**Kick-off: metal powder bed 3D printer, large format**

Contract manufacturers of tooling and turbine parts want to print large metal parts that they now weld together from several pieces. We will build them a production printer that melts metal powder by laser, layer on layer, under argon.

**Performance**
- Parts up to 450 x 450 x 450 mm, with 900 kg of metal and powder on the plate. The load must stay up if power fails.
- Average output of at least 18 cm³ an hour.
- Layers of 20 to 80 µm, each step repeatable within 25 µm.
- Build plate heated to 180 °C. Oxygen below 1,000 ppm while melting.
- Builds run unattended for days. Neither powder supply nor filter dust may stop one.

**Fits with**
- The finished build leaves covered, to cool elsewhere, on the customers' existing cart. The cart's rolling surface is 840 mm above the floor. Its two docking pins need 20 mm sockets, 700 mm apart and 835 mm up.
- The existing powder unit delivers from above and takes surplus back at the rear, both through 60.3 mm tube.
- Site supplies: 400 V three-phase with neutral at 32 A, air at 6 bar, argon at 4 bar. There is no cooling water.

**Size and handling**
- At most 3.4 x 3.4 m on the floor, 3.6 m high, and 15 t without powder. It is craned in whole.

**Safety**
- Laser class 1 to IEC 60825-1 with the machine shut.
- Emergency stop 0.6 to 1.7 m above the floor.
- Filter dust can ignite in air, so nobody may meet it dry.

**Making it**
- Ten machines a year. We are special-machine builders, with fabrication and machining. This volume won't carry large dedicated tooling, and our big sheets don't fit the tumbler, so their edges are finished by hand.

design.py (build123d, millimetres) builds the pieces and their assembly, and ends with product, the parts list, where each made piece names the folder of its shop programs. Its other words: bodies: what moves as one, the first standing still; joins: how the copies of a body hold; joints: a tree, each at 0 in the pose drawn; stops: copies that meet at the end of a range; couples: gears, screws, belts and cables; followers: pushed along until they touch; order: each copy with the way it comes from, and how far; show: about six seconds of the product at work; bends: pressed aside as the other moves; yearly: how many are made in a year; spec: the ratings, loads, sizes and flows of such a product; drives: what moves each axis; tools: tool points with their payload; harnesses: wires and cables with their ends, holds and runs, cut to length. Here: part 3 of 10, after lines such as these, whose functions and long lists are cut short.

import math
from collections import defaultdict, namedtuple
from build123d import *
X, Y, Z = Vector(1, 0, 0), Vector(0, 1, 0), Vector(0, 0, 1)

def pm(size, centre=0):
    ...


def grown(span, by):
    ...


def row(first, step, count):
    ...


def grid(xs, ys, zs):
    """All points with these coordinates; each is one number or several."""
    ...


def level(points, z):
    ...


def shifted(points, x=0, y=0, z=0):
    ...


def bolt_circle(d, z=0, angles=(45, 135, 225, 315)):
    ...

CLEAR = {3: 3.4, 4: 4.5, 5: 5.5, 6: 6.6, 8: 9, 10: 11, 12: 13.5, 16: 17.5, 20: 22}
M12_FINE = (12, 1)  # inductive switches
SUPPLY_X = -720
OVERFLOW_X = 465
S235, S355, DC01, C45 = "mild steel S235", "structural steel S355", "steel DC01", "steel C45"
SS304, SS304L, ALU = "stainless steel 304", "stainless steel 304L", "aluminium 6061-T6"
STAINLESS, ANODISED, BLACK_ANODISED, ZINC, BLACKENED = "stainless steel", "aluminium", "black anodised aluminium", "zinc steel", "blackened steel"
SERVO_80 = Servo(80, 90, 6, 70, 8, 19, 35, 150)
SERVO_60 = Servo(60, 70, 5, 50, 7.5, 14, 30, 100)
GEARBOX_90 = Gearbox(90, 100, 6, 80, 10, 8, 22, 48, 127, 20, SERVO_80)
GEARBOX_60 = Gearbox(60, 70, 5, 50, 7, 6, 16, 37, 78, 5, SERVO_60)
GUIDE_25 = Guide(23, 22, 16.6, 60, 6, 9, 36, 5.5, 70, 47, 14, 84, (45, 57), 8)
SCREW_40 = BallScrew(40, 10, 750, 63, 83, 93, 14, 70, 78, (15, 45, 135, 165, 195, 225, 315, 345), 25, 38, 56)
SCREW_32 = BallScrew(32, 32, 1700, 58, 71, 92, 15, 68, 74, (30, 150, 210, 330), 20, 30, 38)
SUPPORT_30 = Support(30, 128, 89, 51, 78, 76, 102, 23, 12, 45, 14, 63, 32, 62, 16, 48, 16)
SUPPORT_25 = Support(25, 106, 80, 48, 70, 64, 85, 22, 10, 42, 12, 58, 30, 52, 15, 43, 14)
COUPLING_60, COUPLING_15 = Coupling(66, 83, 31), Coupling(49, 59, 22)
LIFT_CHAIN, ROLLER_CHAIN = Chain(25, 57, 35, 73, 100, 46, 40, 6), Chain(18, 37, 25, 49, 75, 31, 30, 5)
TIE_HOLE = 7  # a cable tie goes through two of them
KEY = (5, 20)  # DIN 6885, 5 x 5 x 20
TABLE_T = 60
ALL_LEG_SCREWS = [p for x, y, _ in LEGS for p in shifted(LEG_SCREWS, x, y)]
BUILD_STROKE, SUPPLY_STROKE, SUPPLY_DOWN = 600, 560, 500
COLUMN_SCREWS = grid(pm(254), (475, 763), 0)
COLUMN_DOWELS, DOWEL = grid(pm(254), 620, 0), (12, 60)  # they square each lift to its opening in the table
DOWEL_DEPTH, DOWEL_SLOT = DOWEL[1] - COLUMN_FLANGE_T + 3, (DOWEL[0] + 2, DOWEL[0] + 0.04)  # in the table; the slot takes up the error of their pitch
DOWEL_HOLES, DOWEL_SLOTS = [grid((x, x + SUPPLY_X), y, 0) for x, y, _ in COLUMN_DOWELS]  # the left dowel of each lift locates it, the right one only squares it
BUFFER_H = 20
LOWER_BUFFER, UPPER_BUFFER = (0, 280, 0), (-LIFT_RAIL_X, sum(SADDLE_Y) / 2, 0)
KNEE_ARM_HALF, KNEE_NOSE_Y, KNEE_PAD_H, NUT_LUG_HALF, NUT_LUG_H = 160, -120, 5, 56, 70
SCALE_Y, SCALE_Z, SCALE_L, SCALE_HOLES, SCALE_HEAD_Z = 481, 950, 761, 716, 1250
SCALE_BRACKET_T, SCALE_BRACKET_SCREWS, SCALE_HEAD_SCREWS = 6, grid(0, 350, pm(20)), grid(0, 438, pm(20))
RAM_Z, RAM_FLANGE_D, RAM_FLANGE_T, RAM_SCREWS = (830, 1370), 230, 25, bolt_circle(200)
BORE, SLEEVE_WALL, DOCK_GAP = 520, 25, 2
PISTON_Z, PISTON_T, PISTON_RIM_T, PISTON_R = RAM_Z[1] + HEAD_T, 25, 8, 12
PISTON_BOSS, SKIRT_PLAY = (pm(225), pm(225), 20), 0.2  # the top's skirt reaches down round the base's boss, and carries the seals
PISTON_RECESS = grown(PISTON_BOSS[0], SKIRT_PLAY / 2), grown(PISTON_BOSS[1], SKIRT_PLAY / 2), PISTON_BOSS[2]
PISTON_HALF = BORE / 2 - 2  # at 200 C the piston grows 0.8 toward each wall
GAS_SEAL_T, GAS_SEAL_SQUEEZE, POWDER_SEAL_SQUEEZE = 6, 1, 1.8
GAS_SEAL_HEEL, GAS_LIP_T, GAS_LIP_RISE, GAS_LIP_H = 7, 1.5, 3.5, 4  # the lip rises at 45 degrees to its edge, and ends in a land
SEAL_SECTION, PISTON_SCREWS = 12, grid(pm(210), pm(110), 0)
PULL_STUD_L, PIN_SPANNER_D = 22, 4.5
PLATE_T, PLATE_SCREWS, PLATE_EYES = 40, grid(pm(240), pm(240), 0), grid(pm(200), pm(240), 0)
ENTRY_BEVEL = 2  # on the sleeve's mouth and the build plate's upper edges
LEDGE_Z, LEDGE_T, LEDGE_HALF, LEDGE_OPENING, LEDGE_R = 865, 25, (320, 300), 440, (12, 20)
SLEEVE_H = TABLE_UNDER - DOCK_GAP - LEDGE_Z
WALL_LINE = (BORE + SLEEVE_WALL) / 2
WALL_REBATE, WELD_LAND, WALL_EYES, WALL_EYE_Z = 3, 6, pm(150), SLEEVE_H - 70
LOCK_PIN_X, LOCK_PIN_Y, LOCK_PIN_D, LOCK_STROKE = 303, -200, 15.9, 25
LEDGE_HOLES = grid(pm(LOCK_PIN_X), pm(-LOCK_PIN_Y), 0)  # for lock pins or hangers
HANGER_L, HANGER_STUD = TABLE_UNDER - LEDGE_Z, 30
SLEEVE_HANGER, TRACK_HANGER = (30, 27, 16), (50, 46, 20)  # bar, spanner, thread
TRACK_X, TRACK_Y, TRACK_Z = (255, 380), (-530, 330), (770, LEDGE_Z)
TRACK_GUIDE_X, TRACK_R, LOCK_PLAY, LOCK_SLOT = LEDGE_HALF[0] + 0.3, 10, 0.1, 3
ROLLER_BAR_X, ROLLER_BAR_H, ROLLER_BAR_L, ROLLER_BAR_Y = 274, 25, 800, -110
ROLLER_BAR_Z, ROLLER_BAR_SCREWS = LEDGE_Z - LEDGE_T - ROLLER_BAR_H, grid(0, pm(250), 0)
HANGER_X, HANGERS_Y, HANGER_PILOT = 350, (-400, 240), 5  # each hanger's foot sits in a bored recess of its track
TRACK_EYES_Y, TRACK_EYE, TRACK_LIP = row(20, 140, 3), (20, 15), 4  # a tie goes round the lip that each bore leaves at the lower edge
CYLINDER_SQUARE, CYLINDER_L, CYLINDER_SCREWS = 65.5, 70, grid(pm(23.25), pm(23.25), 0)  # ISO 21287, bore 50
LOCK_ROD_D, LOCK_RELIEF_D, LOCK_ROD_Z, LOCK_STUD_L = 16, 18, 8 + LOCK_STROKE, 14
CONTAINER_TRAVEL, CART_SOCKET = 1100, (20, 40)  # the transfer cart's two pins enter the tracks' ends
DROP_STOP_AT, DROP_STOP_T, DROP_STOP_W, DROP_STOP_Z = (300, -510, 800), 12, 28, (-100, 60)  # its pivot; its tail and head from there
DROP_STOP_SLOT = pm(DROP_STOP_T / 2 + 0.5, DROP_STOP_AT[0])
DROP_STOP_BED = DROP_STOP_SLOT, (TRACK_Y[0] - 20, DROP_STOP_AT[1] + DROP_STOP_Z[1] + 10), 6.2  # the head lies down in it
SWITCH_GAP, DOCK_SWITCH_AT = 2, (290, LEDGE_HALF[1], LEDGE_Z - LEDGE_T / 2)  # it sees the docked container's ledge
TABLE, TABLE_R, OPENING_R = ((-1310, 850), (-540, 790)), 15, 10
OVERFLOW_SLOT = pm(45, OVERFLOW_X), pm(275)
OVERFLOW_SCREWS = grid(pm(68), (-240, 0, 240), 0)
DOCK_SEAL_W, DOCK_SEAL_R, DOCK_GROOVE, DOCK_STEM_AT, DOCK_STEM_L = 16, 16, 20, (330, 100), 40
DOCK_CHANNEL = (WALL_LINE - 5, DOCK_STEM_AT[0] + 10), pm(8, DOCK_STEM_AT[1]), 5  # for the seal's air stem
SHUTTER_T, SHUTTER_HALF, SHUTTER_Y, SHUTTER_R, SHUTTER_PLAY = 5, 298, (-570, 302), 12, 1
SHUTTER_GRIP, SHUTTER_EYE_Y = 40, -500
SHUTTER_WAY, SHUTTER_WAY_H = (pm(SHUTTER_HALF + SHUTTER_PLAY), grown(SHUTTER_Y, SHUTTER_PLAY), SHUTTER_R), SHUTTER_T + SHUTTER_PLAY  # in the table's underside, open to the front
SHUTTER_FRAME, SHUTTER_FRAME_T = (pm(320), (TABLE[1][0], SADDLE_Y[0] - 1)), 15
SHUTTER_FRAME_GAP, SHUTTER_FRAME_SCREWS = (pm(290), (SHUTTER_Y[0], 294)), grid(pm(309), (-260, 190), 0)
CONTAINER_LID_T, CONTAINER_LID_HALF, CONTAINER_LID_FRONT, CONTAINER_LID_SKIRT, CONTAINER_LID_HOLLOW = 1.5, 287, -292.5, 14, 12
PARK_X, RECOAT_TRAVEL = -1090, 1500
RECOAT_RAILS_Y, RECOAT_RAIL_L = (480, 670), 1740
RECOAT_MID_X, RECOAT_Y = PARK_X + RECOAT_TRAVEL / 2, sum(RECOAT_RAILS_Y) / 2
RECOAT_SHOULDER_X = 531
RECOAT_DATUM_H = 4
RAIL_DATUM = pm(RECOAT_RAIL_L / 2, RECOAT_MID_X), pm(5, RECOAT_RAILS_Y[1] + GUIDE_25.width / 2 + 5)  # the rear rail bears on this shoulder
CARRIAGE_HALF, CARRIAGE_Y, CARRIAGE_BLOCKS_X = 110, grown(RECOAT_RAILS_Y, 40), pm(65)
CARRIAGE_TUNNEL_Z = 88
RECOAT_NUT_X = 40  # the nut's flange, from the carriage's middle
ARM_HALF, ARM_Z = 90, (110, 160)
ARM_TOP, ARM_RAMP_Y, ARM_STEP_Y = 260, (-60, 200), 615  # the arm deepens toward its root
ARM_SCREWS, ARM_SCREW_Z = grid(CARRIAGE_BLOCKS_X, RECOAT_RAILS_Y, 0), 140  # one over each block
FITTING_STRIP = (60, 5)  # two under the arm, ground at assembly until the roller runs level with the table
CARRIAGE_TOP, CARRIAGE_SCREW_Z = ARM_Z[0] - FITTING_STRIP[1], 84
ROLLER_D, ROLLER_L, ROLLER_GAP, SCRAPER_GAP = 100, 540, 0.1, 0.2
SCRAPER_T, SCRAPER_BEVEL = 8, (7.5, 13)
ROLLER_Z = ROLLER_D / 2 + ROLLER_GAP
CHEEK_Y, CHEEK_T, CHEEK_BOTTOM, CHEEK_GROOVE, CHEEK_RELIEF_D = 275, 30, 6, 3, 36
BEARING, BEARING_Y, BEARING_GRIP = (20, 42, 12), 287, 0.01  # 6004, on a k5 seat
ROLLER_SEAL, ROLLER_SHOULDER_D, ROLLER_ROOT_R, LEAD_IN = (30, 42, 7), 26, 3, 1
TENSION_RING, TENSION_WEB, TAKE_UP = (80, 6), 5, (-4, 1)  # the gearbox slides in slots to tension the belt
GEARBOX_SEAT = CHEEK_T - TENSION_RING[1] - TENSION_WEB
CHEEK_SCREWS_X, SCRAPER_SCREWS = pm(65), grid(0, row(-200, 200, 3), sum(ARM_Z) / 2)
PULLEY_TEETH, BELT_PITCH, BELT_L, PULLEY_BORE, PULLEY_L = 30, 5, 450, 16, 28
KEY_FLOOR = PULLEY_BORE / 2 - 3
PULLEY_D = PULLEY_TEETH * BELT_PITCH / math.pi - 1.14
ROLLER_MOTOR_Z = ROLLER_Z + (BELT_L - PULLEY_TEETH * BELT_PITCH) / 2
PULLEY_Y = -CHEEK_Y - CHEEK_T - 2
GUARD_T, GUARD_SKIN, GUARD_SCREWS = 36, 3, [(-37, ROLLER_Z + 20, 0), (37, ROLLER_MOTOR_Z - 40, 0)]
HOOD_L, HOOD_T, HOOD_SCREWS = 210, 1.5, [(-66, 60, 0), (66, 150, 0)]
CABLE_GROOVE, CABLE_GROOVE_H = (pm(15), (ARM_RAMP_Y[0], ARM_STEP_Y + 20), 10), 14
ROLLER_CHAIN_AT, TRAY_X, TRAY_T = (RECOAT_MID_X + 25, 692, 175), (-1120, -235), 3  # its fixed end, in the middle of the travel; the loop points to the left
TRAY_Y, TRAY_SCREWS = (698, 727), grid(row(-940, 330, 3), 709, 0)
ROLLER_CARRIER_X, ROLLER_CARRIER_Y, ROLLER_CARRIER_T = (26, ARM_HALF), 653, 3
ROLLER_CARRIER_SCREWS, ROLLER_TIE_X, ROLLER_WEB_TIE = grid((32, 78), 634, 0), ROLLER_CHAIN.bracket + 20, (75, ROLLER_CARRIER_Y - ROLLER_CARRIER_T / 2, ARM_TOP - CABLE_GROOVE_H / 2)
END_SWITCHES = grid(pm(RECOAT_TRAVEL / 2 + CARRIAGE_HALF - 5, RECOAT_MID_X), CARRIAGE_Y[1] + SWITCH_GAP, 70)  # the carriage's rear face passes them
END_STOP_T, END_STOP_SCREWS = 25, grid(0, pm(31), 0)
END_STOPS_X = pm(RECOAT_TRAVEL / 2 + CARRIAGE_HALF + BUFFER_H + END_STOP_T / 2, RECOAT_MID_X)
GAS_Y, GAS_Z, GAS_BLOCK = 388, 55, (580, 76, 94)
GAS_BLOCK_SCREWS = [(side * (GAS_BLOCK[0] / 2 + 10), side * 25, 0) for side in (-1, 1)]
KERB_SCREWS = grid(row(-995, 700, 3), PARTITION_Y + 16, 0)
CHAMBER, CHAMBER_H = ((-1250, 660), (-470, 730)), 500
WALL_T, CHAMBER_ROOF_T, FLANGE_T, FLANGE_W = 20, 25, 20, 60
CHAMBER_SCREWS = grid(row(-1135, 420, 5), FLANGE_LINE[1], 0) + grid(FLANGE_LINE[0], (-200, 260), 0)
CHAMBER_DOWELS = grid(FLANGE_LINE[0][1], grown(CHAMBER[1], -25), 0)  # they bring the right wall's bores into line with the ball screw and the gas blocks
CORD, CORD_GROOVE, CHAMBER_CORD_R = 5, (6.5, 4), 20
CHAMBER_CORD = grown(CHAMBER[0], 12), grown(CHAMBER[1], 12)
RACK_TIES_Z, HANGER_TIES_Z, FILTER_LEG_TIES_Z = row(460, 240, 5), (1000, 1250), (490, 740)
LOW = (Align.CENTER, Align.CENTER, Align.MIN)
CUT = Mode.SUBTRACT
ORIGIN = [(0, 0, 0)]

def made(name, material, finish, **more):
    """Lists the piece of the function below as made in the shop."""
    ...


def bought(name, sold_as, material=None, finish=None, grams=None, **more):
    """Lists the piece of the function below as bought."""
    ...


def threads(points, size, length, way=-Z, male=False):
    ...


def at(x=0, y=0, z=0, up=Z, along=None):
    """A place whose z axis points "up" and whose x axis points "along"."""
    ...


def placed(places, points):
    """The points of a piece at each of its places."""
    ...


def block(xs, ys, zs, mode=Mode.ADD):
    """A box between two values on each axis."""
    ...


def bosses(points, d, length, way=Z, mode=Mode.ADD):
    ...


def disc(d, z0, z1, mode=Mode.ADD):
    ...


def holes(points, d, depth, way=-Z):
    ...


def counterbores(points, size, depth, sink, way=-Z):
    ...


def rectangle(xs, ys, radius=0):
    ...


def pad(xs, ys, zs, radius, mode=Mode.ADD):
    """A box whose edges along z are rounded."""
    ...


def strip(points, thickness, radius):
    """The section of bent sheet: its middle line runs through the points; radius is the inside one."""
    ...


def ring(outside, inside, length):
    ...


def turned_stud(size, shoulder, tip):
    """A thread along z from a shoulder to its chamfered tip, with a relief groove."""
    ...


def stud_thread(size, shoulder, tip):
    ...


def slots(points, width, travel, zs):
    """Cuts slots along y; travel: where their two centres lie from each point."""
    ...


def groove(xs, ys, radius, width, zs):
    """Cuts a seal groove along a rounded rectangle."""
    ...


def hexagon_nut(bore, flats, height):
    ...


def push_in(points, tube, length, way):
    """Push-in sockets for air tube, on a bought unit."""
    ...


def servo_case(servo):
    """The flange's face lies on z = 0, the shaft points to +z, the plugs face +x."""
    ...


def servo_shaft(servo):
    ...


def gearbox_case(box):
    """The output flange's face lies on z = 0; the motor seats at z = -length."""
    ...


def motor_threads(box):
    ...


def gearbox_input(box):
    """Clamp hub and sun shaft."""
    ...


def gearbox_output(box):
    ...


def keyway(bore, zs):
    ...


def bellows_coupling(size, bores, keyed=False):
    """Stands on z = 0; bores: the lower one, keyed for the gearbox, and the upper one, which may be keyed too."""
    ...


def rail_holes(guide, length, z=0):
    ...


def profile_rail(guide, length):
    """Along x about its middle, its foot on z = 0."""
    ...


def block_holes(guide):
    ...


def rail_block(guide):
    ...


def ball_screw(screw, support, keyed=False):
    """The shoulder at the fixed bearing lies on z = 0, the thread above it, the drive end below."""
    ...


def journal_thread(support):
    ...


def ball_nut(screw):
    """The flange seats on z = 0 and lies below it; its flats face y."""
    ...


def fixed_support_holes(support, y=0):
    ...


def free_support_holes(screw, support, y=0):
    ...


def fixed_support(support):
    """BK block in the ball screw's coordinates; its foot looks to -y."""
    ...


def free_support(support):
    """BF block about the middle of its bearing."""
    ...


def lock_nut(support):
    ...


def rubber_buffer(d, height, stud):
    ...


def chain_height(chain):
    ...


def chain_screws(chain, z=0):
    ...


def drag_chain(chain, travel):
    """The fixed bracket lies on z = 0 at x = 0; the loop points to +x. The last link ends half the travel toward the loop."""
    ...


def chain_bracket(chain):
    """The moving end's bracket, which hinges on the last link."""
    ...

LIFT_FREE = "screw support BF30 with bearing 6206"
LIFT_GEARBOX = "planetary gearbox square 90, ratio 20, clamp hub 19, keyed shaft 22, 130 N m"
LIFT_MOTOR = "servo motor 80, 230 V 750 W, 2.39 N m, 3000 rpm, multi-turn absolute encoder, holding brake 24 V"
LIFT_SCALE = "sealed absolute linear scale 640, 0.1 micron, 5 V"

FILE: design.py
@bought("Lift free support", LIFT_FREE, C45, BLACKENED, 1750)
def make_lift_free_support():
    return free_support(SUPPORT_30)


def free_bearing(support):
    with BuildPart() as bearing:
        Cylinder(support.bearing_d / 2, support.bearing_w)
        Hole(support.bore / 2)
    return bearing.part


@bought("Lift free bearing", LIFT_FREE, "bearing steel", "ground steel", 200)
def make_lift_free_bearing():
    return free_bearing(SUPPORT_30)


@bought("Lift coupling", "bellows coupling with keyed clamp hubs, 60 N m, bores 22 and 25", "aluminium", ANODISED, 562)
def make_lift_coupling():
    return bellows_coupling(COUPLING_60, (GEARBOX_90.shaft, SCREW_40.end_d), keyed=True)


@bought("Lift gearbox", LIFT_GEARBOX, "steel and aluminium", "grey paint", 3608, threads=motor_threads(GEARBOX_90))
def make_lift_gearbox():
    return gearbox_case(GEARBOX_90)


@bought("Lift gearbox input", LIFT_GEARBOX, "steel", "steel", 230)
def make_lift_gearbox_input():
    return gearbox_input(GEARBOX_90)


@bought("Lift gearbox output", LIFT_GEARBOX, "alloy steel 42CrMo4", "steel", 180)
def make_lift_gearbox_output():
    return gearbox_output(GEARBOX_90)


@bought("Lift motor", LIFT_MOTOR, "aluminium and steel", "black paint", 2506)
def make_lift_motor():
    return servo_case(SERVO_80)


@bought("Lift motor shaft", LIFT_MOTOR, C45, "steel", 374)
def make_lift_motor_shaft():
    return servo_shaft(SERVO_80)


@bought("Linear scale", LIFT_SCALE, "aluminium", ANODISED, 2283)
def make_linear_scale():
    with BuildPart() as scale:
        block((0, 37), pm(31), pm(SCALE_L / 2))
        holes(grid(0, 0, pm(SCALE_HOLES / 2)), 7, 37, X)
    return scale.part


@bought("Scale head", LIFT_SCALE, "aluminium", "black paint", 309)
def make_scale_head():
    with BuildPart() as head:
        block((0, 24), pm(11, SCALE_HEAD_SCREWS[0][1]), pm(38))
        block((8, 16), (SCALE_HEAD_SCREWS[0][1], SCALE_Y - 31), pm(25))  # the blade that runs between the lips
        holes(SCALE_HEAD_SCREWS, CLEAR[6], 24, X)
    return head.part


@bought("Lift buffer", "polyurethane buffer 50 x 20, M10", "rubber PU", "#c9a227 plastic", 70, threads=threads(ORIGIN, 10, 15, male=True))
def make_lift_buffer():
    return rubber_buffer(50, BUFFER_H, 10)


@bought("Tall lift buffer", "polyurethane buffer 50 x 60, M10", "rubber PU", "#c9a227 plastic", 160, threads=threads(ORIGIN, 10, 15, male=True))
def make_tall_lift_buffer():
    return rubber_buffer(50, BUFFER_H + BUILD_STROKE - SUPPLY_STROKE, 10)


# ======================================================================================== Sleeves and pistons
def bevel_section(edge, top, way):
    """A triangle that reaches 1 beyond an upper edge, and takes the bevel off it; way: the side on which the metal lies."""
    return [(edge - way, top + 1), (edge + way * (ENTRY_BEVEL + 1), top + 1), (edge - way, top - ENTRY_BEVEL - 1)]


def bevel_edge(plane, *edge):
    """Bevels an edge that runs square to this upright plane."""
    with BuildSketch(plane) as section:
        Polygon(*bevel_section(*edge), align=None)
    extrude(section.sketch, BORE, both=True, mode=CUT)


SLEEVE_MOUTH = (-SLEEVE_WALL / 2, SLEEVE_H, 1)


@made("Sleeve side wall", SS304L, STAINLESS)
def make_sleeve_side_wall():
    end = BORE / 2 + SLEEVE_WALL + WELD_LAND
    with BuildPart() as wall:
        block(pm(SLEEVE_WALL / 2), pm(end), (0, SLEEVE_H))
        for side in (-1, 1):  # rebates set the end walls to the bore
            block((-SLEEVE_WALL / 2, WALL_REBATE - SLEEVE_WALL / 2), (side * BORE / 2, side * end), (0, SLEEVE_H), CUT)
        bevel_edge(Plane.XZ, *SLEEVE_MOUTH)
        holes(grid(SLEEVE_WALL / 2, WALL_EYES, WALL_EYE_Z), 10, 16, -X)  # for swivel rings
    return wall.part


@made("Sleeve end wall", SS304L, STAINLESS)
def make_sleeve_end_wall():
    with BuildPart() as wall:
        block(pm(BORE / 2 + WALL_REBATE), pm(SLEEVE_WALL / 2), (0, SLEEVE_H))
        bevel_edge(Plane.YZ, *SLEEVE_MOUTH)
        holes(grid(WALL_EYES, SLEEVE_WALL / 2, WALL_EYE_Z), 10, 16, -Y)  # for swivel rings
    return wall.part


@made("Sleeve ledge", SS304L, STAINLESS)
def make_sleeve_ledge():
    with BuildPart() as ledge:
        pad(pm(LEDGE_HALF[0]), pm(LEDGE_HALF[1]), (0, LEDGE_T), LEDGE_R[0])
        pad(pm(LEDGE_OPENING / 2), pm(LEDGE_OPENING / 2), (0, LEDGE_T), LEDGE_R[1], CUT)
        holes(LEDGE_HOLES, 16.5, LEDGE_T, Z)
        holes(grid(0, -LEDGE_HALF[1], LEDGE_T / 2), 12, 28, Y)  # for the cart's drawbar
    return ledge.part


@made("Piston base", SS304, STAINLESS, threads=threads(ORIGIN, 16, PISTON_T, Z))
def make_piston_base():
    """Its rim holds the seals on the top's skirt. Its joint and all its holes open below the gas seal, on the side of the air."""
    with BuildPart() as plate:
        pad(pm(PISTON_HALF), pm(PISTON_HALF), (0, PISTON_RIM_T), PISTON_R)
        pad(*PISTON_BOSS[:2], (0, PISTON_T), PISTON_BOSS[2])
        counterbores(PISTON_SCREWS, 8, PISTON_T, 10, Z)
        holes(RAM_SCREWS, 12, PISTON_T, Z)
        holes(ORIGIN, 16, PISTON_T, Z)
    return plate.part


def piston_ring(height, squeeze):
    """Lies in the piston's rebate and presses on the sleeve, into its corners."""
    with BuildPart() as seal:
        block(pm(BORE / 2 + squeeze), pm(BORE / 2 + squeeze), (0, height))
        pad(pm(BORE / 2 - SEAL_SECTION), pm(BORE / 2 - SEAL_SECTION), (0, height), PISTON_R, CUT)
    return seal.part


@made("Piston seal", "felt", "#77736b plastic")
def make_piston_seal():  # holds back the powder; pressed nickel alloy fibre
    return piston_ring(SEAL_SECTION, POWDER_SEAL_SQUEEZE)


@made("Piston gas seal", "rubber FKM", "#4a342b rubber")
def make_piston_gas_seal():
    """Lip ring of 70 Shore A. Its heel carries the powder seal; its lip looks up at the argon and presses on the sleeve, into its corners."""
    skirt, edge = BORE / 2 - SEAL_SECTION, BORE / 2 + GAS_SEAL_SQUEEZE
    heel = pm(skirt + GAS_SEAL_HEEL)
    with BuildPart() as hollow:
        block(pm(edge - GAS_LIP_T), pm(edge - GAS_LIP_T), (GAS_LIP_T, GAS_SEAL_T))
        chamfer(hollow.edges().group_by(Axis.Z)[0], GAS_LIP_H - GAS_LIP_T)
    with BuildPart() as seal:
        block(pm(edge), pm(edge), (0, GAS_LIP_H))
        chamfer(seal.edges().group_by(Axis.Z)[0], GAS_LIP_RISE)
        add(hollow.part, mode=CUT)
        pad(heel, heel, (0, GAS_SEAL_T), PISTON_R)
        pad(pm(skirt), pm(skirt), (0, GAS_SEAL_T), PISTON_R, CUT)
    return seal.part


@made("Piston top", SS304, STAINLESS)
def make_piston_top():
    """A closed cap: all its holes are blind, so that neither powder nor air gets through."""
    inner, rim = BORE / 2 - SEAL_SECTION, PISTON_RIM_T - PISTON_T
    with BuildPart() as cap:
        pad(pm(PISTON_HALF), pm(PISTON_HALF), (rim + GAS_SEAL_T + SEAL_SECTION, PISTON_T), PISTON_R)
        pad(pm(inner), pm(inner), (rim + SKIRT_PLAY, PISTON_T), PISTON_R)
        pad(*PISTON_RECESS[:2], (rim, 0), PISTON_RECESS[2], CUT)
        holes(PISTON_SCREWS, 8, 18, Z)
        holes(level(PLATE_SCREWS, PISTON_T), 12, 16)
    return cap.part


@made("Build plate", "tool steel P20", "ground steel")
def make_build_plate():
    with BuildPart() as plate:
        pad(pm(PISTON_HALF), pm(PISTON_HALF), (0, PLATE_T), PISTON_R)
        for plane in (Plane.XZ, Plane.YZ):
            for side in (-1, 1):
                bevel_edge(plane, side * PISTON_HALF, PLATE_T, -side)
        counterbores(level(PLATE_SCREWS, PLATE_T), 12, PLATE_T, 18)
        holes(level(PLATE_EYES, PLATE_T), 12, 24)  # for swivel rings
    return plate.part


@made("Pull stud", "alloy steel 42CrMo4", BLACKENED, threads=stud_thread(16, 0, PULL_STUD_L))
def make_pull_stud():
    with BuildPart() as stud:
        with BuildSketch(Plane.XZ):
            Polygon((0, -24), (12, -24), (16, -20), (16, -17), (13, -11), (13, -8), (16, -5), (16, 0), (0, 0), align=None)
        revolve(axis=Axis.Z)
        add(turned_stud(16, 0, PULL_STUD_L))
        holes(grid(pm(7), 0, -24), PIN_SPANNER_D, 6, Z)
    return stud.part


def hanger(d, flats, size, pilot=0):
    """A round bar with a stud at its top and a tapped hole at its foot."""
    with BuildPart() as bar:
        disc(d, -pilot, HANGER_L)
        add(turned_stud(size, HANGER_L, HANGER_L + HANGER_STUD))
        holes(grid(0, 0, -pilot), size, 2 * size + 2 + pilot, Z)
        for side in (-1, 1):  # spanner flats
            block((side * flats / 2, side * d), pm(d), (70, 100), CUT)
    return bar.part


@made("Sleeve hanger", C45, BLACKENED, threads=stud_thread(16, HANGER_L, HANGER_L + HANGER_STUD))
def make_sleeve_hanger():
    return hanger(*SLEEVE_HANGER)

# ======================================================================================== Container tracks and locks
def container_track():
    height, floor = TRACK_Z[1] - TRACK_Z[0], ROLLER_BAR_Z - TRACK_Z[0]
    with BuildPart() as track:
        block(TRACK_X, TRACK_Y, (0, height))
        pad((0, TRACK_GUIDE_X), (2 * TRACK_Y[0], LEDGE_HALF[1]), (floor, height), TRACK_R, CUT)  # its end stops the container
        holes(grid(HANGER_X, HANGERS_Y, 0), CLEAR[20], height, Z)
        holes(grid(HANGER_X, HANGERS_Y, height), TRACK_HANGER[0], HANGER_PILOT)
        holes(grid(HANGER_X, TRACK_Y[0], height - 30), *CART_SOCKET, Y)
        holes(shifted(ROLLER_BAR_SCREWS, ROLLER_BAR_X, ROLLER_BAR_Y, floor), 6, 18)
        with Locations((LOCK_PIN_X, LOCK_PIN_Y)):
            disc(LOCK_PIN_D + LOCK_PLAY, 0, floor, CUT)
            disc(LOCK_RELIEF_D, 0, LOCK_ROD_Z + 1, CUT)  # only the pin is guided, the cylinder's rod runs free
            holes(CYLINDER_SCREWS, 6, 16, Z)
        holes(grid(HANGER_X, sum(TRACK_Y) / 2, height), 12, 24)  # for an eye bolt
        holes(shifted([DOCK_SWITCH_AT], z=-TRACK_Z[0]), M12_FINE[0], TRACK_Y[1] - LEDGE_HALF[1], Y)
        holes(grid(TRACK_X[1] - TRACK_LIP - TRACK_EYE[0] / 2, TRACK_EYES_Y, 0), *TRACK_EYE, Z)
        holes(grid(TRACK_X[1], TRACK_EYES_Y, TRACK_EYE[1] / 2), TIE_HOLE, 2 * TRACK_LIP, -X)
    return track.part


@made("Right track", C45, BLACKENED)
def make_right_track():
    x, y, z = shifted([DROP_STOP_AT], z=-TRACK_Z[0])[0]
    floor = ROLLER_BAR_Z - TRACK_Z[0]
    with BuildPart() as track:
        add(container_track())
        block(DROP_STOP_SLOT, (TRACK_Y[0], y + DROP_STOP_W / 2), (0, floor), CUT)  # the drop stop's tail bears on the end of this slot
        pad(*DROP_STOP_BED[:2], (z - DROP_STOP_W / 2, floor), DROP_STOP_BED[2], CUT)
        holes(grid(TRACK_X[0], y, z), DOWEL[0], TRACK_X[1] - TRACK_X[0], X)
    return track.part


@made("Left track", C45, BLACKENED)
def make_left_track():
    with BuildPart() as track:
        add(container_track())
        mirror(about=Plane.YZ, mode=Mode.REPLACE)
    return track.part


@made("Drop stop", S355, ZINC)
def make_drop_stop():
    """Its tail's weight stands its head in the container's way, until the tail is lifted onto the docked cart. A container that comes in rides over it."""
    with BuildPart() as lever:
        extrude(Plane.YZ * rectangle(pm(DROP_STOP_W / 2), DROP_STOP_Z, 4), DROP_STOP_T / 2, both=True)
        holes(grid(-DROP_STOP_T / 2, 0, 0), DOWEL[0] + 0.1, DROP_STOP_T, X)
    return lever.part


@made("Track hanger", C45, BLACKENED, threads=stud_thread(20, HANGER_L, HANGER_L + HANGER_STUD))
def make_track_hanger():
    with BuildPart() as bar:
        add(hanger(*TRACK_HANGER, HANGER_PILOT))
        holes(grid(0, TRACK_HANGER[0] / 2, [z - LEDGE_Z for z in HANGER_TIES_Z]), TIE_HOLE, TRACK_HANGER[0], -Y)  # for the ties of a dock seal's hose
    return bar.part


@bought("Roller bar", "die roller bar 25 x 800, 16 rollers, 40 kN", "steel", "steel", 3200)
def make_roller_bar():
    with BuildPart() as bar:
        block(pm(12.5), pm(ROLLER_BAR_L / 2), (0, ROLLER_BAR_H - 3))
        bosses(grid(-8, row(-375, 50, 16), ROLLER_BAR_H - 10), 20, 16, X)
        counterbores(level(ROLLER_BAR_SCREWS, ROLLER_BAR_H - 3), 6, ROLLER_BAR_H, 8)
    return bar.part


LOCK_CYLINDER = "compact pneumatic cylinder ISO 21287, bore 50, stroke 25, reed switches, push-in throttles 6"
CYLINDER_PORTS, CYLINDER_PORT_L = grid(0, CYLINDER_SQUARE / 2, (-14, -57)), 20


@bought("Lock cylinder", LOCK_CYLINDER, "aluminium", ANODISED, 593)
def make_lock_cylinder():
    with BuildPart() as barrel:
        pad(pm(CYLINDER_SQUARE / 2), pm(CYLINDER_SQUARE / 2), (-CYLINDER_L, 0), 6)
        disc(50, -28 - LOCK_STROKE, -14, CUT)
        disc(LOCK_ROD_D + 0.1, -14, 0, CUT)
        holes(CYLINDER_SCREWS, 6.8, CYLINDER_L)
        push_in(CYLINDER_PORTS, 6, CYLINDER_PORT_L, Y)
    return barrel.part


@bought("Lock cylinder rod", LOCK_CYLINDER, "steel", "chrome", 94, threads=threads(grid(0, 0, LOCK_ROD_Z), 10, 16))
def make_lock_cylinder_rod():
    with BuildPart() as rod:
        disc(49.9, -28, -14)
        disc(LOCK_ROD_D, -14, LOCK_ROD_Z)
        holes(grid(0, 0, LOCK_ROD_Z), 10, 16)
    return rod.part


@made("Lock pin", "alloy steel 42CrMo4", "ground steel", threads=stud_thread(10, 0, -LOCK_STUD_L))
def make_lock_pin():
    length = LEDGE_Z - 5 - TRACK_Z[0] - LOCK_ROD_Z
    with BuildPart() as pin:
        disc(LOCK_PIN_D, 0, length)
        chamfer(pin.edges().group_by(Axis.Z)[-1], 3)
        add(turned_stud(10, 0, -LOCK_STUD_L))
        block(pm(LOCK_SLOT / 2), pm(LOCK_PIN_D), (length - LOCK_SLOT, length), CUT)  # screwdriver slot
    return pin.part


# ======================================================================================== Table
RECOAT_SCREW_PLACE = at(RECOAT_SHOULDER_X, RECOAT_Y, SUPPORT_25.axis, -X, -Y)
RECOAT_RAIL_PLACES = [at(RECOAT_MID_X, y) for y in RECOAT_RAILS_Y]
RECOAT_BLOCK_PLACES = [at(*p, Z, X * p[0]) for p in grid(CARRIAGE_BLOCKS_X[::-1], RECOAT_RAILS_Y, 0)]  # their grease nipples face outward
END_STOP_PLACES = [at(x, RECOAT_RAILS_Y[1], 0, Z, X * side) for x, side in zip(END_STOPS_X, (1, -1))]


@made("Table", SS304L, STAINLESS)
def make_table():
    support_holes = fixed_support_holes(SUPPORT_25, -SUPPORT_25.axis) + free_support_holes(SCREW_32, SUPPORT_25, -SUPPORT_25.axis)
    with BuildPart() as table:
        pad(*TABLE, (-TABLE_T, 0), TABLE_R)
        pad(*OVERFLOW_SLOT, (-TABLE_T, 0), OPENING_R, CUT)
        for x in (0, SUPPLY_X):
            pad(pm(BORE / 2, x), pm(BORE / 2), (-TABLE_T, 0), OPENING_R, CUT)
            groove(pm(WALL_LINE, x), pm(WALL_LINE), DOCK_SEAL_R, DOCK_SEAL_W, (-TABLE_T, DOCK_GROOVE - TABLE_T))
            pad([x + end for end in DOCK_CHANNEL[0]], DOCK_CHANNEL[1], (-TABLE_T, DOCK_GROOVE - TABLE_T), DOCK_CHANNEL[2], CUT)
        pad(*SHUTTER_WAY[:2], (-TABLE_T, SHUTTER_WAY_H - TABLE_T), SHUTTER_R, CUT)
        block(*RAIL_DATUM, (0, RECOAT_DATUM_H))
        groove(*CHAMBER_CORD, CHAMBER_CORD_R, CORD_GROOVE[0], (-CORD_GROOVE[1], 0))
        holes(CHAMBER_SCREWS + placed([RECOAT_SCREW_PLACE], support_holes), 10, 24)
        holes(placed(RECOAT_RAIL_PLACES, rail_holes(GUIDE_25, RECOAT_RAIL_L)) + KERB_SCREWS + TRAY_SCREWS + placed([at(0, y) for y in pm(GAS_Y)], GAS_BLOCK_SCREWS), 6, 16)
        holes(placed(END_STOP_PLACES, END_STOP_SCREWS), 8, 20)
        holes(CHAMBER_DOWELS, DOWEL[0], DOWEL[1] - FLANGE_T + 3)
        for y, way in zip(TABLE[1], (Y, -Y)):  # M20, for swivel rings
            holes(grid(grown(TABLE[0], -400), y, -TABLE_T / 2), 20, 36, way)
        with Locations((0, 0, -TABLE_T)):
            holes(ALL_LEG_SCREWS + grid(pm(HANGER_X), HANGERS_Y, 0), 20, 34, Z)
            holes(COLUMN_SCREWS + shifted(COLUMN_SCREWS + LEDGE_HOLES, SUPPLY_X), 16, 34, Z)
            holes(DOWEL_HOLES, DOWEL[0], DOWEL_DEPTH, Z)
            holes([UPPER_BUFFER] + shifted([UPPER_BUFFER], SUPPLY_X), 10, 20, Z)
            holes(shifted(OVERFLOW_SCREWS, OVERFLOW_X) + SHUTTER_FRAME_SCREWS, 8, 18, Z)
        with BuildSketch(Plane.XY.offset(-TABLE_T)), Locations(*DOWEL_SLOTS):
            SlotOverall(*DOWEL_SLOT)
        extrude(amount=DOWEL_DEPTH, mode=CUT)
    return table.part


@bought("Dock seal", "inflatable silicone seal 16 x 14, stroke 10, frame 545 square, 2 bar", "silicone", "#b5452c rubber", 420)
def make_dock_seal():
    """Blown up onto the sleeve; vented, it draws back above the shutter's way."""
    with BuildPart() as seal:
        for by, mode in ((DOCK_SEAL_W / 2, Mode.ADD), (-DOCK_SEAL_W / 2, CUT)):
            pad(pm(WALL_LINE + by), pm(WALL_LINE + by), (-DOCK_GAP, DOCK_GROOVE), DOCK_SEAL_R + by, mode)
        bosses(grid(WALL_LINE, DOCK_STEM_AT[1], DOCK_GROOVE - 4), 6, DOCK_STEM_AT[0] - WALL_LINE, X)
        push_in([(*DOCK_STEM_AT, DOCK_GROOVE)], 6, DOCK_STEM_L, -Z)
    return seal.part


@made("Shutter frame", S235, ZINC)
def make_shutter_frame():
    """Screwed under the table, round the container's mouth; the shutter slides on its inner edges."""
    with BuildPart() as frame:
        pad(*SHUTTER_FRAME, (-SHUTTER_FRAME_T, 0), 10)
        pad(*SHUTTER_FRAME_GAP, (-SHUTTER_FRAME_T, 0), 5, CUT)
        holes(SHUTTER_FRAME_SCREWS, CLEAR[8], SHUTTER_FRAME_T)
    return frame.part


@made("Shutter", "aluminium 5052-H32", ANODISED)
def make_shutter():
    """Pushed in over the container's lid, it shuts the table's opening; once the container is out, the dock seal is blown up onto it."""
    mid = SHUTTER_T / 2
    with BuildPart() as shutter:
        extrude(Plane.YZ * strip([(SHUTTER_Y[1], mid), (SHUTTER_Y[0], mid), (SHUTTER_Y[0], SHUTTER_GRIP)], SHUTTER_T, 7), SHUTTER_HALF, both=True)
        fillet(shutter.edges().filter_by(Axis.Z).group_by(Axis.Y)[-1], SHUTTER_R)
        holes(grid(0, SHUTTER_EYE_Y, 0), CLEAR[10], SHUTTER_T, Z)
    return shutter.part


@made("Container lid", SS304, STAINLESS)
def make_container_lid():
    """Slid onto the rim from the front while the container is still docked. Its hollow rear edge climbs the rear wall from the corners; its eye lies on the front wall."""
    mid, half, skirt = CONTAINER_LID_T / 2, CONTAINER_LID_HALF, -CONTAINER_LID_SKIRT
    side, front = half + mid, CONTAINER_LID_FRONT - mid
    with BuildPart() as lid:
        extrude(Plane.XZ * strip([(-side, skirt), (-side, mid), (side, mid), (side, skirt)], CONTAINER_LID_T, 2), half, both=True)
        extrude(Plane.YZ * strip([(-WALL_LINE, mid), (front, mid), (front, skirt)], CONTAINER_LID_T, 2), half - 7, both=True)
        with BuildSketch():
            Polygon((-BORE / 2, half), (0, half - CONTAINER_LID_HOLLOW), (BORE / 2, half), align=None)
        extrude(amount=CONTAINER_LID_T, mode=CUT)
        holes(grid(0, -WALL_LINE, 0), CLEAR[10], CONTAINER_LID_T, Z)
    return lid.part


# ======================================================================================== Recoater
@made("Carriage", ALU, ANODISED)
def make_carriage():
    top, shoulder, nut = CARRIAGE_TOP, ARM_Z[0] + RECOAT_DATUM_H, at(RECOAT_NUT_X, RECOAT_Y, SUPPORT_25.axis, -X, -Y)
    with BuildPart() as carriage:
        block(pm(CARRIAGE_HALF), CARRIAGE_Y, (GUIDE_25.top, top))
        block(pm(RECOAT_NUT_X), pm(NUT_LUG_HALF, RECOAT_Y), (8, top))
        for side in (-1, 1):  # it runs over the screw's supports
            pad((side * RECOAT_NUT_X, side * 2 * CARRIAGE_HALF), pm(NUT_LUG_HALF + 2, RECOAT_Y), (0, CARRIAGE_TUNNEL_Z), 11, CUT)
        block(pm(CARRIAGE_HALF), (RECOAT_RAILS_Y[1] + GUIDE_25.block_w / 2, CARRIAGE_Y[1]), (GUIDE_25.top - RECOAT_DATUM_H, top))  # shoulder for the rear blocks
        block((-CARRIAGE_HALF, -ARM_HALF), pm(NUT_LUG_HALF, RECOAT_Y), (top, shoulder))  # and one that squares the arm
        with Locations(nut):
            disc(SCREW_32.nut_d, 0, 2 * RECOAT_NUT_X, CUT)
            holes(bolt_circle(SCREW_32.circle, 0, SCREW_32.angles), 8, 22, Z)
        counterbores(level(placed(RECOAT_BLOCK_PLACES, block_holes(GUIDE_25)), shoulder), 8, shoulder - GUIDE_25.top, shoulder - CARRIAGE_SCREW_Z)
        holes(level(ARM_SCREWS, top), 12, 30)
    return carriage.part


@made("Fitting strip", C45, "ground steel")
def make_fitting_strip():
    with BuildPart() as shim:
        block(pm(ARM_HALF - 2), pm(FITTING_STRIP[0] / 2), (0, FITTING_STRIP[1]))
        holes(grid(CARRIAGE_BLOCKS_X, 0, 0), CLEAR[12], FITTING_STRIP[1], Z)
    return shim.part


@made("Recoater arm", ALU, ANODISED)
def make_recoater_arm():
    """Under its own weight the roller's front end sinks 0.07, the same all along the stroke; 500 N of compaction lift it 0.05."""
    with BuildPart() as arm:
        block(pm(ARM_HALF), (-CHEEK_Y - CHEEK_GROOVE, CARRIAGE_Y[1]), ARM_Z)
        with BuildSketch(Plane.YZ):
            Polygon((ARM_RAMP_Y[0], ARM_Z[1]), (ARM_STEP_Y, ARM_Z[1]), (ARM_STEP_Y, ARM_TOP), (ARM_RAMP_Y[1], ARM_TOP), align=None)
        extrude(amount=ARM_HALF, both=True)
        for points, size in ((ARM_SCREWS, 12), (grid(CHEEK_SCREWS_X, CHEEK_Y + CHEEK_T / 2, 0), 8)):
            counterbores(level(points, ARM_TOP), size, ARM_TOP - ARM_Z[0], ARM_TOP - ARM_SCREW_Z)
        holes(grid(CHEEK_SCREWS_X, -CHEEK_Y - CHEEK_GROOVE, sum(ARM_Z) / 2), 8, 22, Y)
        holes(shifted(SCRAPER_SCREWS, ARM_HALF), 6, 16, -X)
        holes(shifted(HOOD_SCREWS, 0, -CHEEK_Y, ARM_Z[1]) + level(ROLLER_CARRIER_SCREWS, ARM_Z[1]), 5, 13)
        pad(*CABLE_GROOVE[:2], (ARM_TOP - CABLE_GROOVE_H, ARM_TOP), CABLE_GROOVE[2], CUT)  # the motor's cables
    return arm.part


def cheek(top):
    """A bearing plate: x across, y up, its inner face on z = 0."""
    seat = BEARING_Y + BEARING[2] - CHEEK_Y
    with BuildPart() as plate:
        block(pm(ARM_HALF), (CHEEK_BOTTOM, top), (0, CHEEK_T))
        holes(grid(0, ROLLER_Z, 0), BEARING[1], seat, Z)  # housing seat 6004
        holes(grid(0, ROLLER_Z, 0), CHEEK_RELIEF_D, seat + 3, Z)
        chamfer(plate.edges().filter_by(GeomType.CIRCLE).group_by(Axis.Z)[0], LEAD_IN)
    return plate.part


@made("Rear cheek", ALU, ANODISED)
def make_rear_cheek():
    with BuildPart() as plate:
        add(cheek(ARM_Z[0]))
        holes(grid(CHEEK_SCREWS_X, ARM_Z[0], CHEEK_T / 2), 8, 22, -Y)
    return plate.part


@made("Front cheek", ALU, ANODISED)
def make_front_cheek():
    motor = grid(0, ROLLER_MOTOR_Z, 0)
    with BuildPart() as plate:
        add(cheek(ROLLER_MOTOR_Z + 50))
        chamfer(plate.edges().filter_by(Axis.Z).group_by(Axis.Y)[-1], 30)
        block(pm(ARM_HALF), ARM_Z, (0, CHEEK_GROOVE), CUT)  # takes the arm's end, and so sets the roller's height
        holes(grid(0, ROLLER_Z, 0), CHEEK_RELIEF_D, CHEEK_T, Z)
        holes(grid(CHEEK_SCREWS_X, sum(ARM_Z) / 2, 0), CLEAR[8], CHEEK_T, Z)
        holes(level(GUARD_SCREWS, CHEEK_T), 4, 12)
        pad(pm(36), pm(36, ROLLER_MOTOR_Z + sum(TAKE_UP) / 2), (0, GEARBOX_SEAT), 9, CUT)
        slots(motor, GEARBOX_60.spigot, TAKE_UP, (0, CHEEK_T))  # planetary square 60
        slots(shifted(bolt_circle(GEARBOX_60.circle), y=ROLLER_MOTOR_Z), CLEAR[GEARBOX_60.screw], TAKE_UP, (0, CHEEK_T))
        slots(motor, TENSION_RING[0] + 1, TAKE_UP, (CHEEK_T - TENSION_RING[1], CHEEK_T))
    return plate.part


@made("Tension ring", SS304, STAINLESS)
def make_tension_ring():
    """The gearbox's screws draw it against the cheek's web."""
    with BuildPart() as nut:
        add(ring(TENSION_RING[0], GEARBOX_60.spigot + 1, TENSION_RING[1]))
        holes(bolt_circle(GEARBOX_60.circle), GEARBOX_60.screw, TENSION_RING[1], Z)
    return nut.part


ROLLER_END = PULLEY_L - PULLEY_Y
ROLLER_STEPS = [(ROLLER_D, ROLLER_L / 2), (ROLLER_SEAL[0], BEARING_Y - 2), (ROLLER_SHOULDER_D, BEARING_Y), (BEARING[0] + BEARING_GRIP, BEARING_Y + BEARING[2] + 2)]


@made("Roller", "stainless steel 440C", "ground steel")
def make_roller():
    """Barrel, seal lands, shoulders and shaft seats 6004, each with its half length; the pulley's end is keyed."""
    with BuildPart() as roller:
        for d, half in ROLLER_STEPS:
            disc(d, *pm(half))
            if d != ROLLER_SHOULDER_D:
                rims = roller.edges().group_by(Axis.Z)
                chamfer(rims[0] + rims[-1], LEAD_IN)
        roots = roller.edges().filter_by(GeomType.CIRCLE).filter_by_position(Axis.Z, *pm(ROLLER_L / 2))
        fillet(roots.group_by(SortBy.RADIUS)[0], ROLLER_ROOT_R)
        disc(PULLEY_BORE, 0, ROLLER_END)
        chamfer(roller.edges().group_by(Axis.Z)[-1], LEAD_IN)
        with BuildSketch(Plane.YZ.offset(KEY_FLOOR)):
            with Locations((0, ROLLER_END - PULLEY_L / 2)):
                SlotOverall(KEY[1], KEY[0], rotation=90)
        extrude(amount=KEY[0], mode=CUT)
    return roller.part


@bought("Roller seal", "lip seal 30 x 42 x 7, DIN 3760 AS, FKM", "rubber FKM", "black rubber", 9)
def make_roller_seal():
    bore, outside, width = ROLLER_SEAL
    with BuildPart() as seal:
        with BuildSketch(Plane.XZ):
            Polygon((bore / 2, 1), (bore / 2 + 2, 0.5), (bore / 2 + 2, width - 1.5), (outside / 2 - 1.5, width - 1.5), (outside / 2 - 1.5, 0),
                    (outside / 2, 0), (outside / 2, width), (bore / 2 + 1, width), (bore / 2, 2), align=None)
        revolve(axis=Axis.Z)
    return seal.part


@bought("Roller key", "feather key 5 x 5 x 20, DIN 6885 A", C45, "steel", 4)
def make_roller_key():
    with BuildPart() as key:
        with BuildSketch(Plane.YZ):
            SlotOverall(KEY[1], KEY[0], rotation=90)
        extrude(amount=KEY[0])
    return key.part


ROLLER_BEARING = "sealed ball bearing 6004-2RS, 20 x 42 x 12, ISO 492 class P5, 9.9 kN"


@bought("Roller bearing inner", ROLLER_BEARING, "bearing steel", "ground steel", 20)
def make_roller_bearing_inner():
    return ring(27, BEARING[0], BEARING[2])


@bought("Roller bearing outer", ROLLER_BEARING, "bearing steel", "ground steel", 49)
def make_roller_bearing_outer():
    return ring(BEARING[1], 27.1, BEARING[2])


@made("Scraper", "stainless steel 420", "ground steel")
def make_scraper():
    top = ARM_Z[1] - 10
    with BuildPart() as blade:
        with BuildSketch(Plane.XZ):
            Polygon((SCRAPER_BEVEL[0], SCRAPER_GAP), (SCRAPER_T, SCRAPER_GAP), (SCRAPER_T, top), (0, top), (0, SCRAPER_GAP + SCRAPER_BEVEL[1]), align=None)
        extrude(amount=ROLLER_L / 2, both=True)
        holes(SCRAPER_SCREWS, CLEAR[6], SCRAPER_T, X)
    return blade.part


PULLEY_SET_SCREW = (0, PULLEY_BORE / 2 + 10, PULLEY_L - 4)


@bought("Pulley", "toothed pulley HTD 5M, 30 teeth, for a 15 belt, bore 16, keyed", "aluminium", ANODISED, 92, threads=threads([PULLEY_SET_SCREW], 5, 10, -Y))
def make_pulley():
    with BuildPart() as pulley:
        disc(PULLEY_D, 1.5, 18.5)
        with PolarLocations(PULLEY_D / 2 - 0.6, PULLEY_TEETH):
            Cylinder(1.55, 20, align=LOW, mode=CUT)
        bosses(grid(0, 0, (0, 18.5)), 51, 1.5)
        disc(36, 20, PULLEY_L)
        disc(PULLEY_BORE, 0, PULLEY_L, CUT)
        keyway(PULLEY_BORE, (0, PULLEY_L))
        holes([PULLEY_SET_SCREW], 5, 12, -Y)
    return pulley.part


@bought("Roller belt", "toothed belt HTD 450-5M-15", "rubber", "black rubber", 23, flexible=True)
def make_roller_belt():  # its teeth are left off
    span = ROLLER_MOTOR_Z - ROLLER_Z
    with BuildPart() as belt:
        with BuildSketch():
            SlotCenterToCenter(span, PULLEY_D + 3.5, rotation=90)
            SlotCenterToCenter(span, PULLEY_D, rotation=90, mode=CUT)
        extrude(amount=15)
    return belt.part


@made("Belt guard", ALU, ANODISED)
def make_belt_guard():
    span = ROLLER_MOTOR_Z - ROLLER_Z
    with BuildPart() as guard:
        for width, height, mode in ((88, GUARD_T, Mode.ADD), (60, GUARD_T - GUARD_SKIN, CUT)):
            with BuildSketch():
                with Locations((0, ROLLER_Z + span / 2)):
                    SlotCenterToCenter(span, width, rotation=90)
            extrude(amount=height, mode=mode)
        holes(GUARD_SCREWS, CLEAR[4], GUARD_T, Z)
    return guard.part


@made("Motor hood", SS304, STAINLESS)
def make_motor_hood():
    half = [(-76, HOOD_T / 2), (-54, HOOD_T / 2), (-54, 80)]
    with BuildPart() as hood:
        extrude(Plane.XZ * strip(half + [(-x, z) for x, z in half[::-1]], HOOD_T, 2), HOOD_L, dir=Y)
        holes(HOOD_SCREWS, CLEAR[5], HOOD_T, Z)
    return hood.part


ROLLER_ENERGY_CHAIN = "antistatic energy chain 18 x 37 inside, R 75, travel 1500, with end brackets"


@bought("Roller chain", ROLLER_ENERGY_CHAIN, "PA6-GF30", "black plastic", 605)
def make_roller_chain():
    return drag_chain(ROLLER_CHAIN, RECOAT_TRAVEL)


@bought("Roller chain end", ROLLER_ENERGY_CHAIN, "PA6-GF30", "black plastic", 15)
def make_roller_chain_end():
    return chain_bracket(ROLLER_CHAIN)


@made("Chain tray", SS304L, STAINLESS)
def make_chain_tray():
    """Stands on the table behind the rear rail; carriage and arm pass under its shelf."""
    x, y, z = ROLLER_CHAIN_AT
    mid = TRAY_T / 2
    front, back = y - ROLLER_CHAIN.width / 2 - 6, TRAY_Y[1] - mid
    section = [(TRAY_Y[0], mid), (back, mid), (back, z - mid), (front, z - mid), (front, z + 18)]
    with BuildPart() as tray:
        extrude(Plane.YZ.offset(TRAY_X[0]) * strip(section, TRAY_T, TRAY_T + 1), TRAY_X[1] - TRAY_X[0], dir=X)
        holes(TRAY_SCREWS, CLEAR[6], TRAY_T, Z)
        holes(shifted(chain_screws(ROLLER_CHAIN), x + ROLLER_CHAIN.bracket, y, z), ROLLER_CHAIN.screw, TRAY_T)
        holes(grid(x + ROLLER_TIE_X, pm(7, y), z), TIE_HOLE, TRAY_T)
    return tray.part


@made("Roller chain carrier", SS304, STAINLESS)
def make_roller_chain_carrier():
    """Stands on the arm and reaches over the chain's moving end."""
    x, y = ROLLER_CHAIN_AT[0] - RECOAT_MID_X, ROLLER_CHAIN_AT[1]
    mid, under = ROLLER_CARRIER_T / 2, ROLLER_CHAIN_AT[2] + chain_height(ROLLER_CHAIN)
    section = [(ROLLER_CARRIER_Y - 31, ARM_Z[1] + mid), (ROLLER_CARRIER_Y, ARM_Z[1] + mid), (ROLLER_CARRIER_Y, under + mid), (y + 25, under + mid)]
    with BuildPart() as carrier:
        extrude(Plane.YZ.offset(ROLLER_CARRIER_X[0]) * strip(section, ROLLER_CARRIER_T, 4), ROLLER_CARRIER_X[1] - ROLLER_CARRIER_X[0], dir=X)
        holes(level(ROLLER_CARRIER_SCREWS, ARM_Z[1]), CLEAR[5], ROLLER_CARRIER_T, Z)
        holes(shifted(chain_screws(ROLLER_CHAIN), x + ROLLER_CHAIN.bracket, y, under), ROLLER_CHAIN.screw, ROLLER_CARRIER_T, Z)
        holes(grid(x + ROLLER_TIE_X, pm(7, y), under), TIE_HOLE, ROLLER_CARRIER_T, Z)
        holes(shifted(grid(0, 0, pm(7)), *ROLLER_WEB_TIE), TIE_HOLE, ROLLER_CARRIER_T, Y)
    return carrier.part


END_BUFFER_Z = 88


@made("End stop", ALU, ANODISED)
def make_end_stop():
    with BuildPart() as post:
        block(pm(END_STOP_T / 2), pm(40), (0, 15))
        block(pm(END_STOP_T / 2), pm(18), (0, 105))
        fillet(post.edges().filter_by(Axis.X).group_by(Axis.Z)[1].sort_by(Axis.Y)[1:3], 6)
        holes(END_STOP_SCREWS, CLEAR[8], 15, Z)
        holes(grid(END_STOP_T / 2, 0, END_BUFFER_Z), 6, 12, -X)
    return post.part


@bought("Recoater buffer", "polyurethane buffer 25 x 20, M6", "rubber PU", "#c9a227 plastic", 18, threads=threads(ORIGIN, 6, 9, male=True))
def make_recoater_buffer():
    return rubber_buffer(25, BUFFER_H, 6)


INDUCTIVE, SWITCH_L = "inductive switch M12 x 1 with lock nut, 70 long, range 4 on all metals, 24 V PNP", 70
DOCK_SWITCH_IN, END_SWITCH_IN = TRACK_Y[1] - DOCK_SWITCH_AT[1] - SWITCH_GAP, CHAMBER[1][1] + WALL_T - END_SWITCHES[0][1]


def inductive_switch(screwed_in):
    with BuildPart() as switch:
        with Locations((0, 0, -screwed_in - 4)):
            add(hexagon_nut(10, 17, 4))
        disc(12, -SWITCH_L, 0)
    return switch.part


@bought("Dock switch", INDUCTIVE, "brass", "nickel", 28, threads=threads(ORIGIN, M12_FINE, DOCK_SWITCH_IN, male=True))
def make_dock_switch():
    return inductive_switch(DOCK_SWITCH_IN)


@bought("End switch", f"gas-tight {INDUCTIVE}", "brass", "nickel", 28, threads=threads(ORIGIN, M12_FINE, END_SWITCH_IN, male=True))
def make_end_switch():
    return inductive_switch(END_SWITCH_IN)


RECOAT_GUIDE = "ball rail 25, 1740 long, with two flanged blocks and scrapers, 26.5 kN"
RECOAT_BALL_SCREW = "rolled ball screw 32 x 32, thread 1700, wiped nut, 23.7 kN"
RECOAT_FIXED = "screw support BK25 with two angular contact bearings"
RECOAT_FREE = "screw support BF25 with bearing 6205"
SMALL_GEARBOX = "planetary gearbox square 60, ratio 5, sealed, clamp hub 14, keyed shaft 16, 55 N m"
SMALL_MOTOR = "servo motor 60, 230 V 400 W, 1.27 N m, 3000 rpm, IP65"


@bought("Recoater rail", RECOAT_GUIDE, "bearing steel", "ground steel", 5590)
def make_recoater_rail():
    return profile_rail(GUIDE_25, RECOAT_RAIL_L)


@bought("Recoater block", RECOAT_GUIDE, "bearing steel", "grey steel", 590, threads=threads(block_holes(GUIDE_25), GUIDE_25.tap, GUIDE_25.flange))
def make_recoater_block():
    return rail_block(GUIDE_25)


@bought("Recoater screw", RECOAT_BALL_SCREW, "bearing steel", "bright steel", 10200, threads=journal_thread(SUPPORT_25))
def make_recoater_screw():
    return ball_screw(SCREW_32, SUPPORT_25)


@bought("Recoater nut", RECOAT_BALL_SCREW, "bearing steel", "grey steel", 1214)
def make_recoater_nut():
    return ball_nut(SCREW_32)

@bought("Recoater fixed support", RECOAT_FIXED, C45, BLACKENED, 1994)
def make_recoater_fixed_support():
    return fixed_support(SUPPORT_25)


@bought("Recoater thrust bearings", RECOAT_FIXED, "bearing steel", "ground steel", 227)
def make_recoater_thrust_bearings():
    return ring(SUPPORT_25.bore + 14, SUPPORT_25.bore, -SUPPORT_25.inner)


@bought("Recoater lock nut", "bearing lock nut M25 x 1.5", C45, BLACKENED, 95, threads=threads(ORIGIN, (25, 1.5), SUPPORT_25.nut_l, Z))
def make_recoater_lock_nut():
    return lock_nut(SUPPORT_25)


@bought("Recoater free support", RECOAT_FREE, C45, BLACKENED, 1272)
def make_recoater_free_support():
    return free_support(SUPPORT_25)


@bought("Recoater free bearing", RECOAT_FREE, "bearing steel", "ground steel", 134)
def make_recoater_free_bearing():
    return free_bearing(SUPPORT_25)


@bought("Recoater coupling", "bellows coupling with clamp hubs, 15 N m, bores 16 keyed and 20", "aluminium", ANODISED, 170)
def make_recoater_coupling():
    return bellows_coupling(COUPLING_15, (GEARBOX_60.shaft, SCREW_32.end_d))


@bought("Recoater gearbox", SMALL_GEARBOX, "steel and aluminium", "grey paint", 1014, threads=motor_threads(GEARBOX_60))
def make_recoater_gearbox():
    return gearbox_case(GEARBOX_60)


@bought("Recoater gearbox input", SMALL_GEARBOX, "steel", "steel", 78)
def make_recoater_gearbox_input():
    return gearbox_input(GEARBOX_60)


@bought("Recoater gearbox output", SMALL_GEARBOX, "alloy steel 42CrMo4", "steel", 82)
def make_recoater_gearbox_output():
    return gearbox_output(GEARBOX_60)


@bought("Recoater motor", SMALL_MOTOR, "aluminium and steel", "black paint", 1131)
def make_recoater_motor():
    return servo_case(SERVO_60)


@bought("Recoater motor shaft", SMALL_MOTOR, C45, "steel", 169)
def make_recoater_motor_shaft():
    return servo_shaft(SERVO_60)
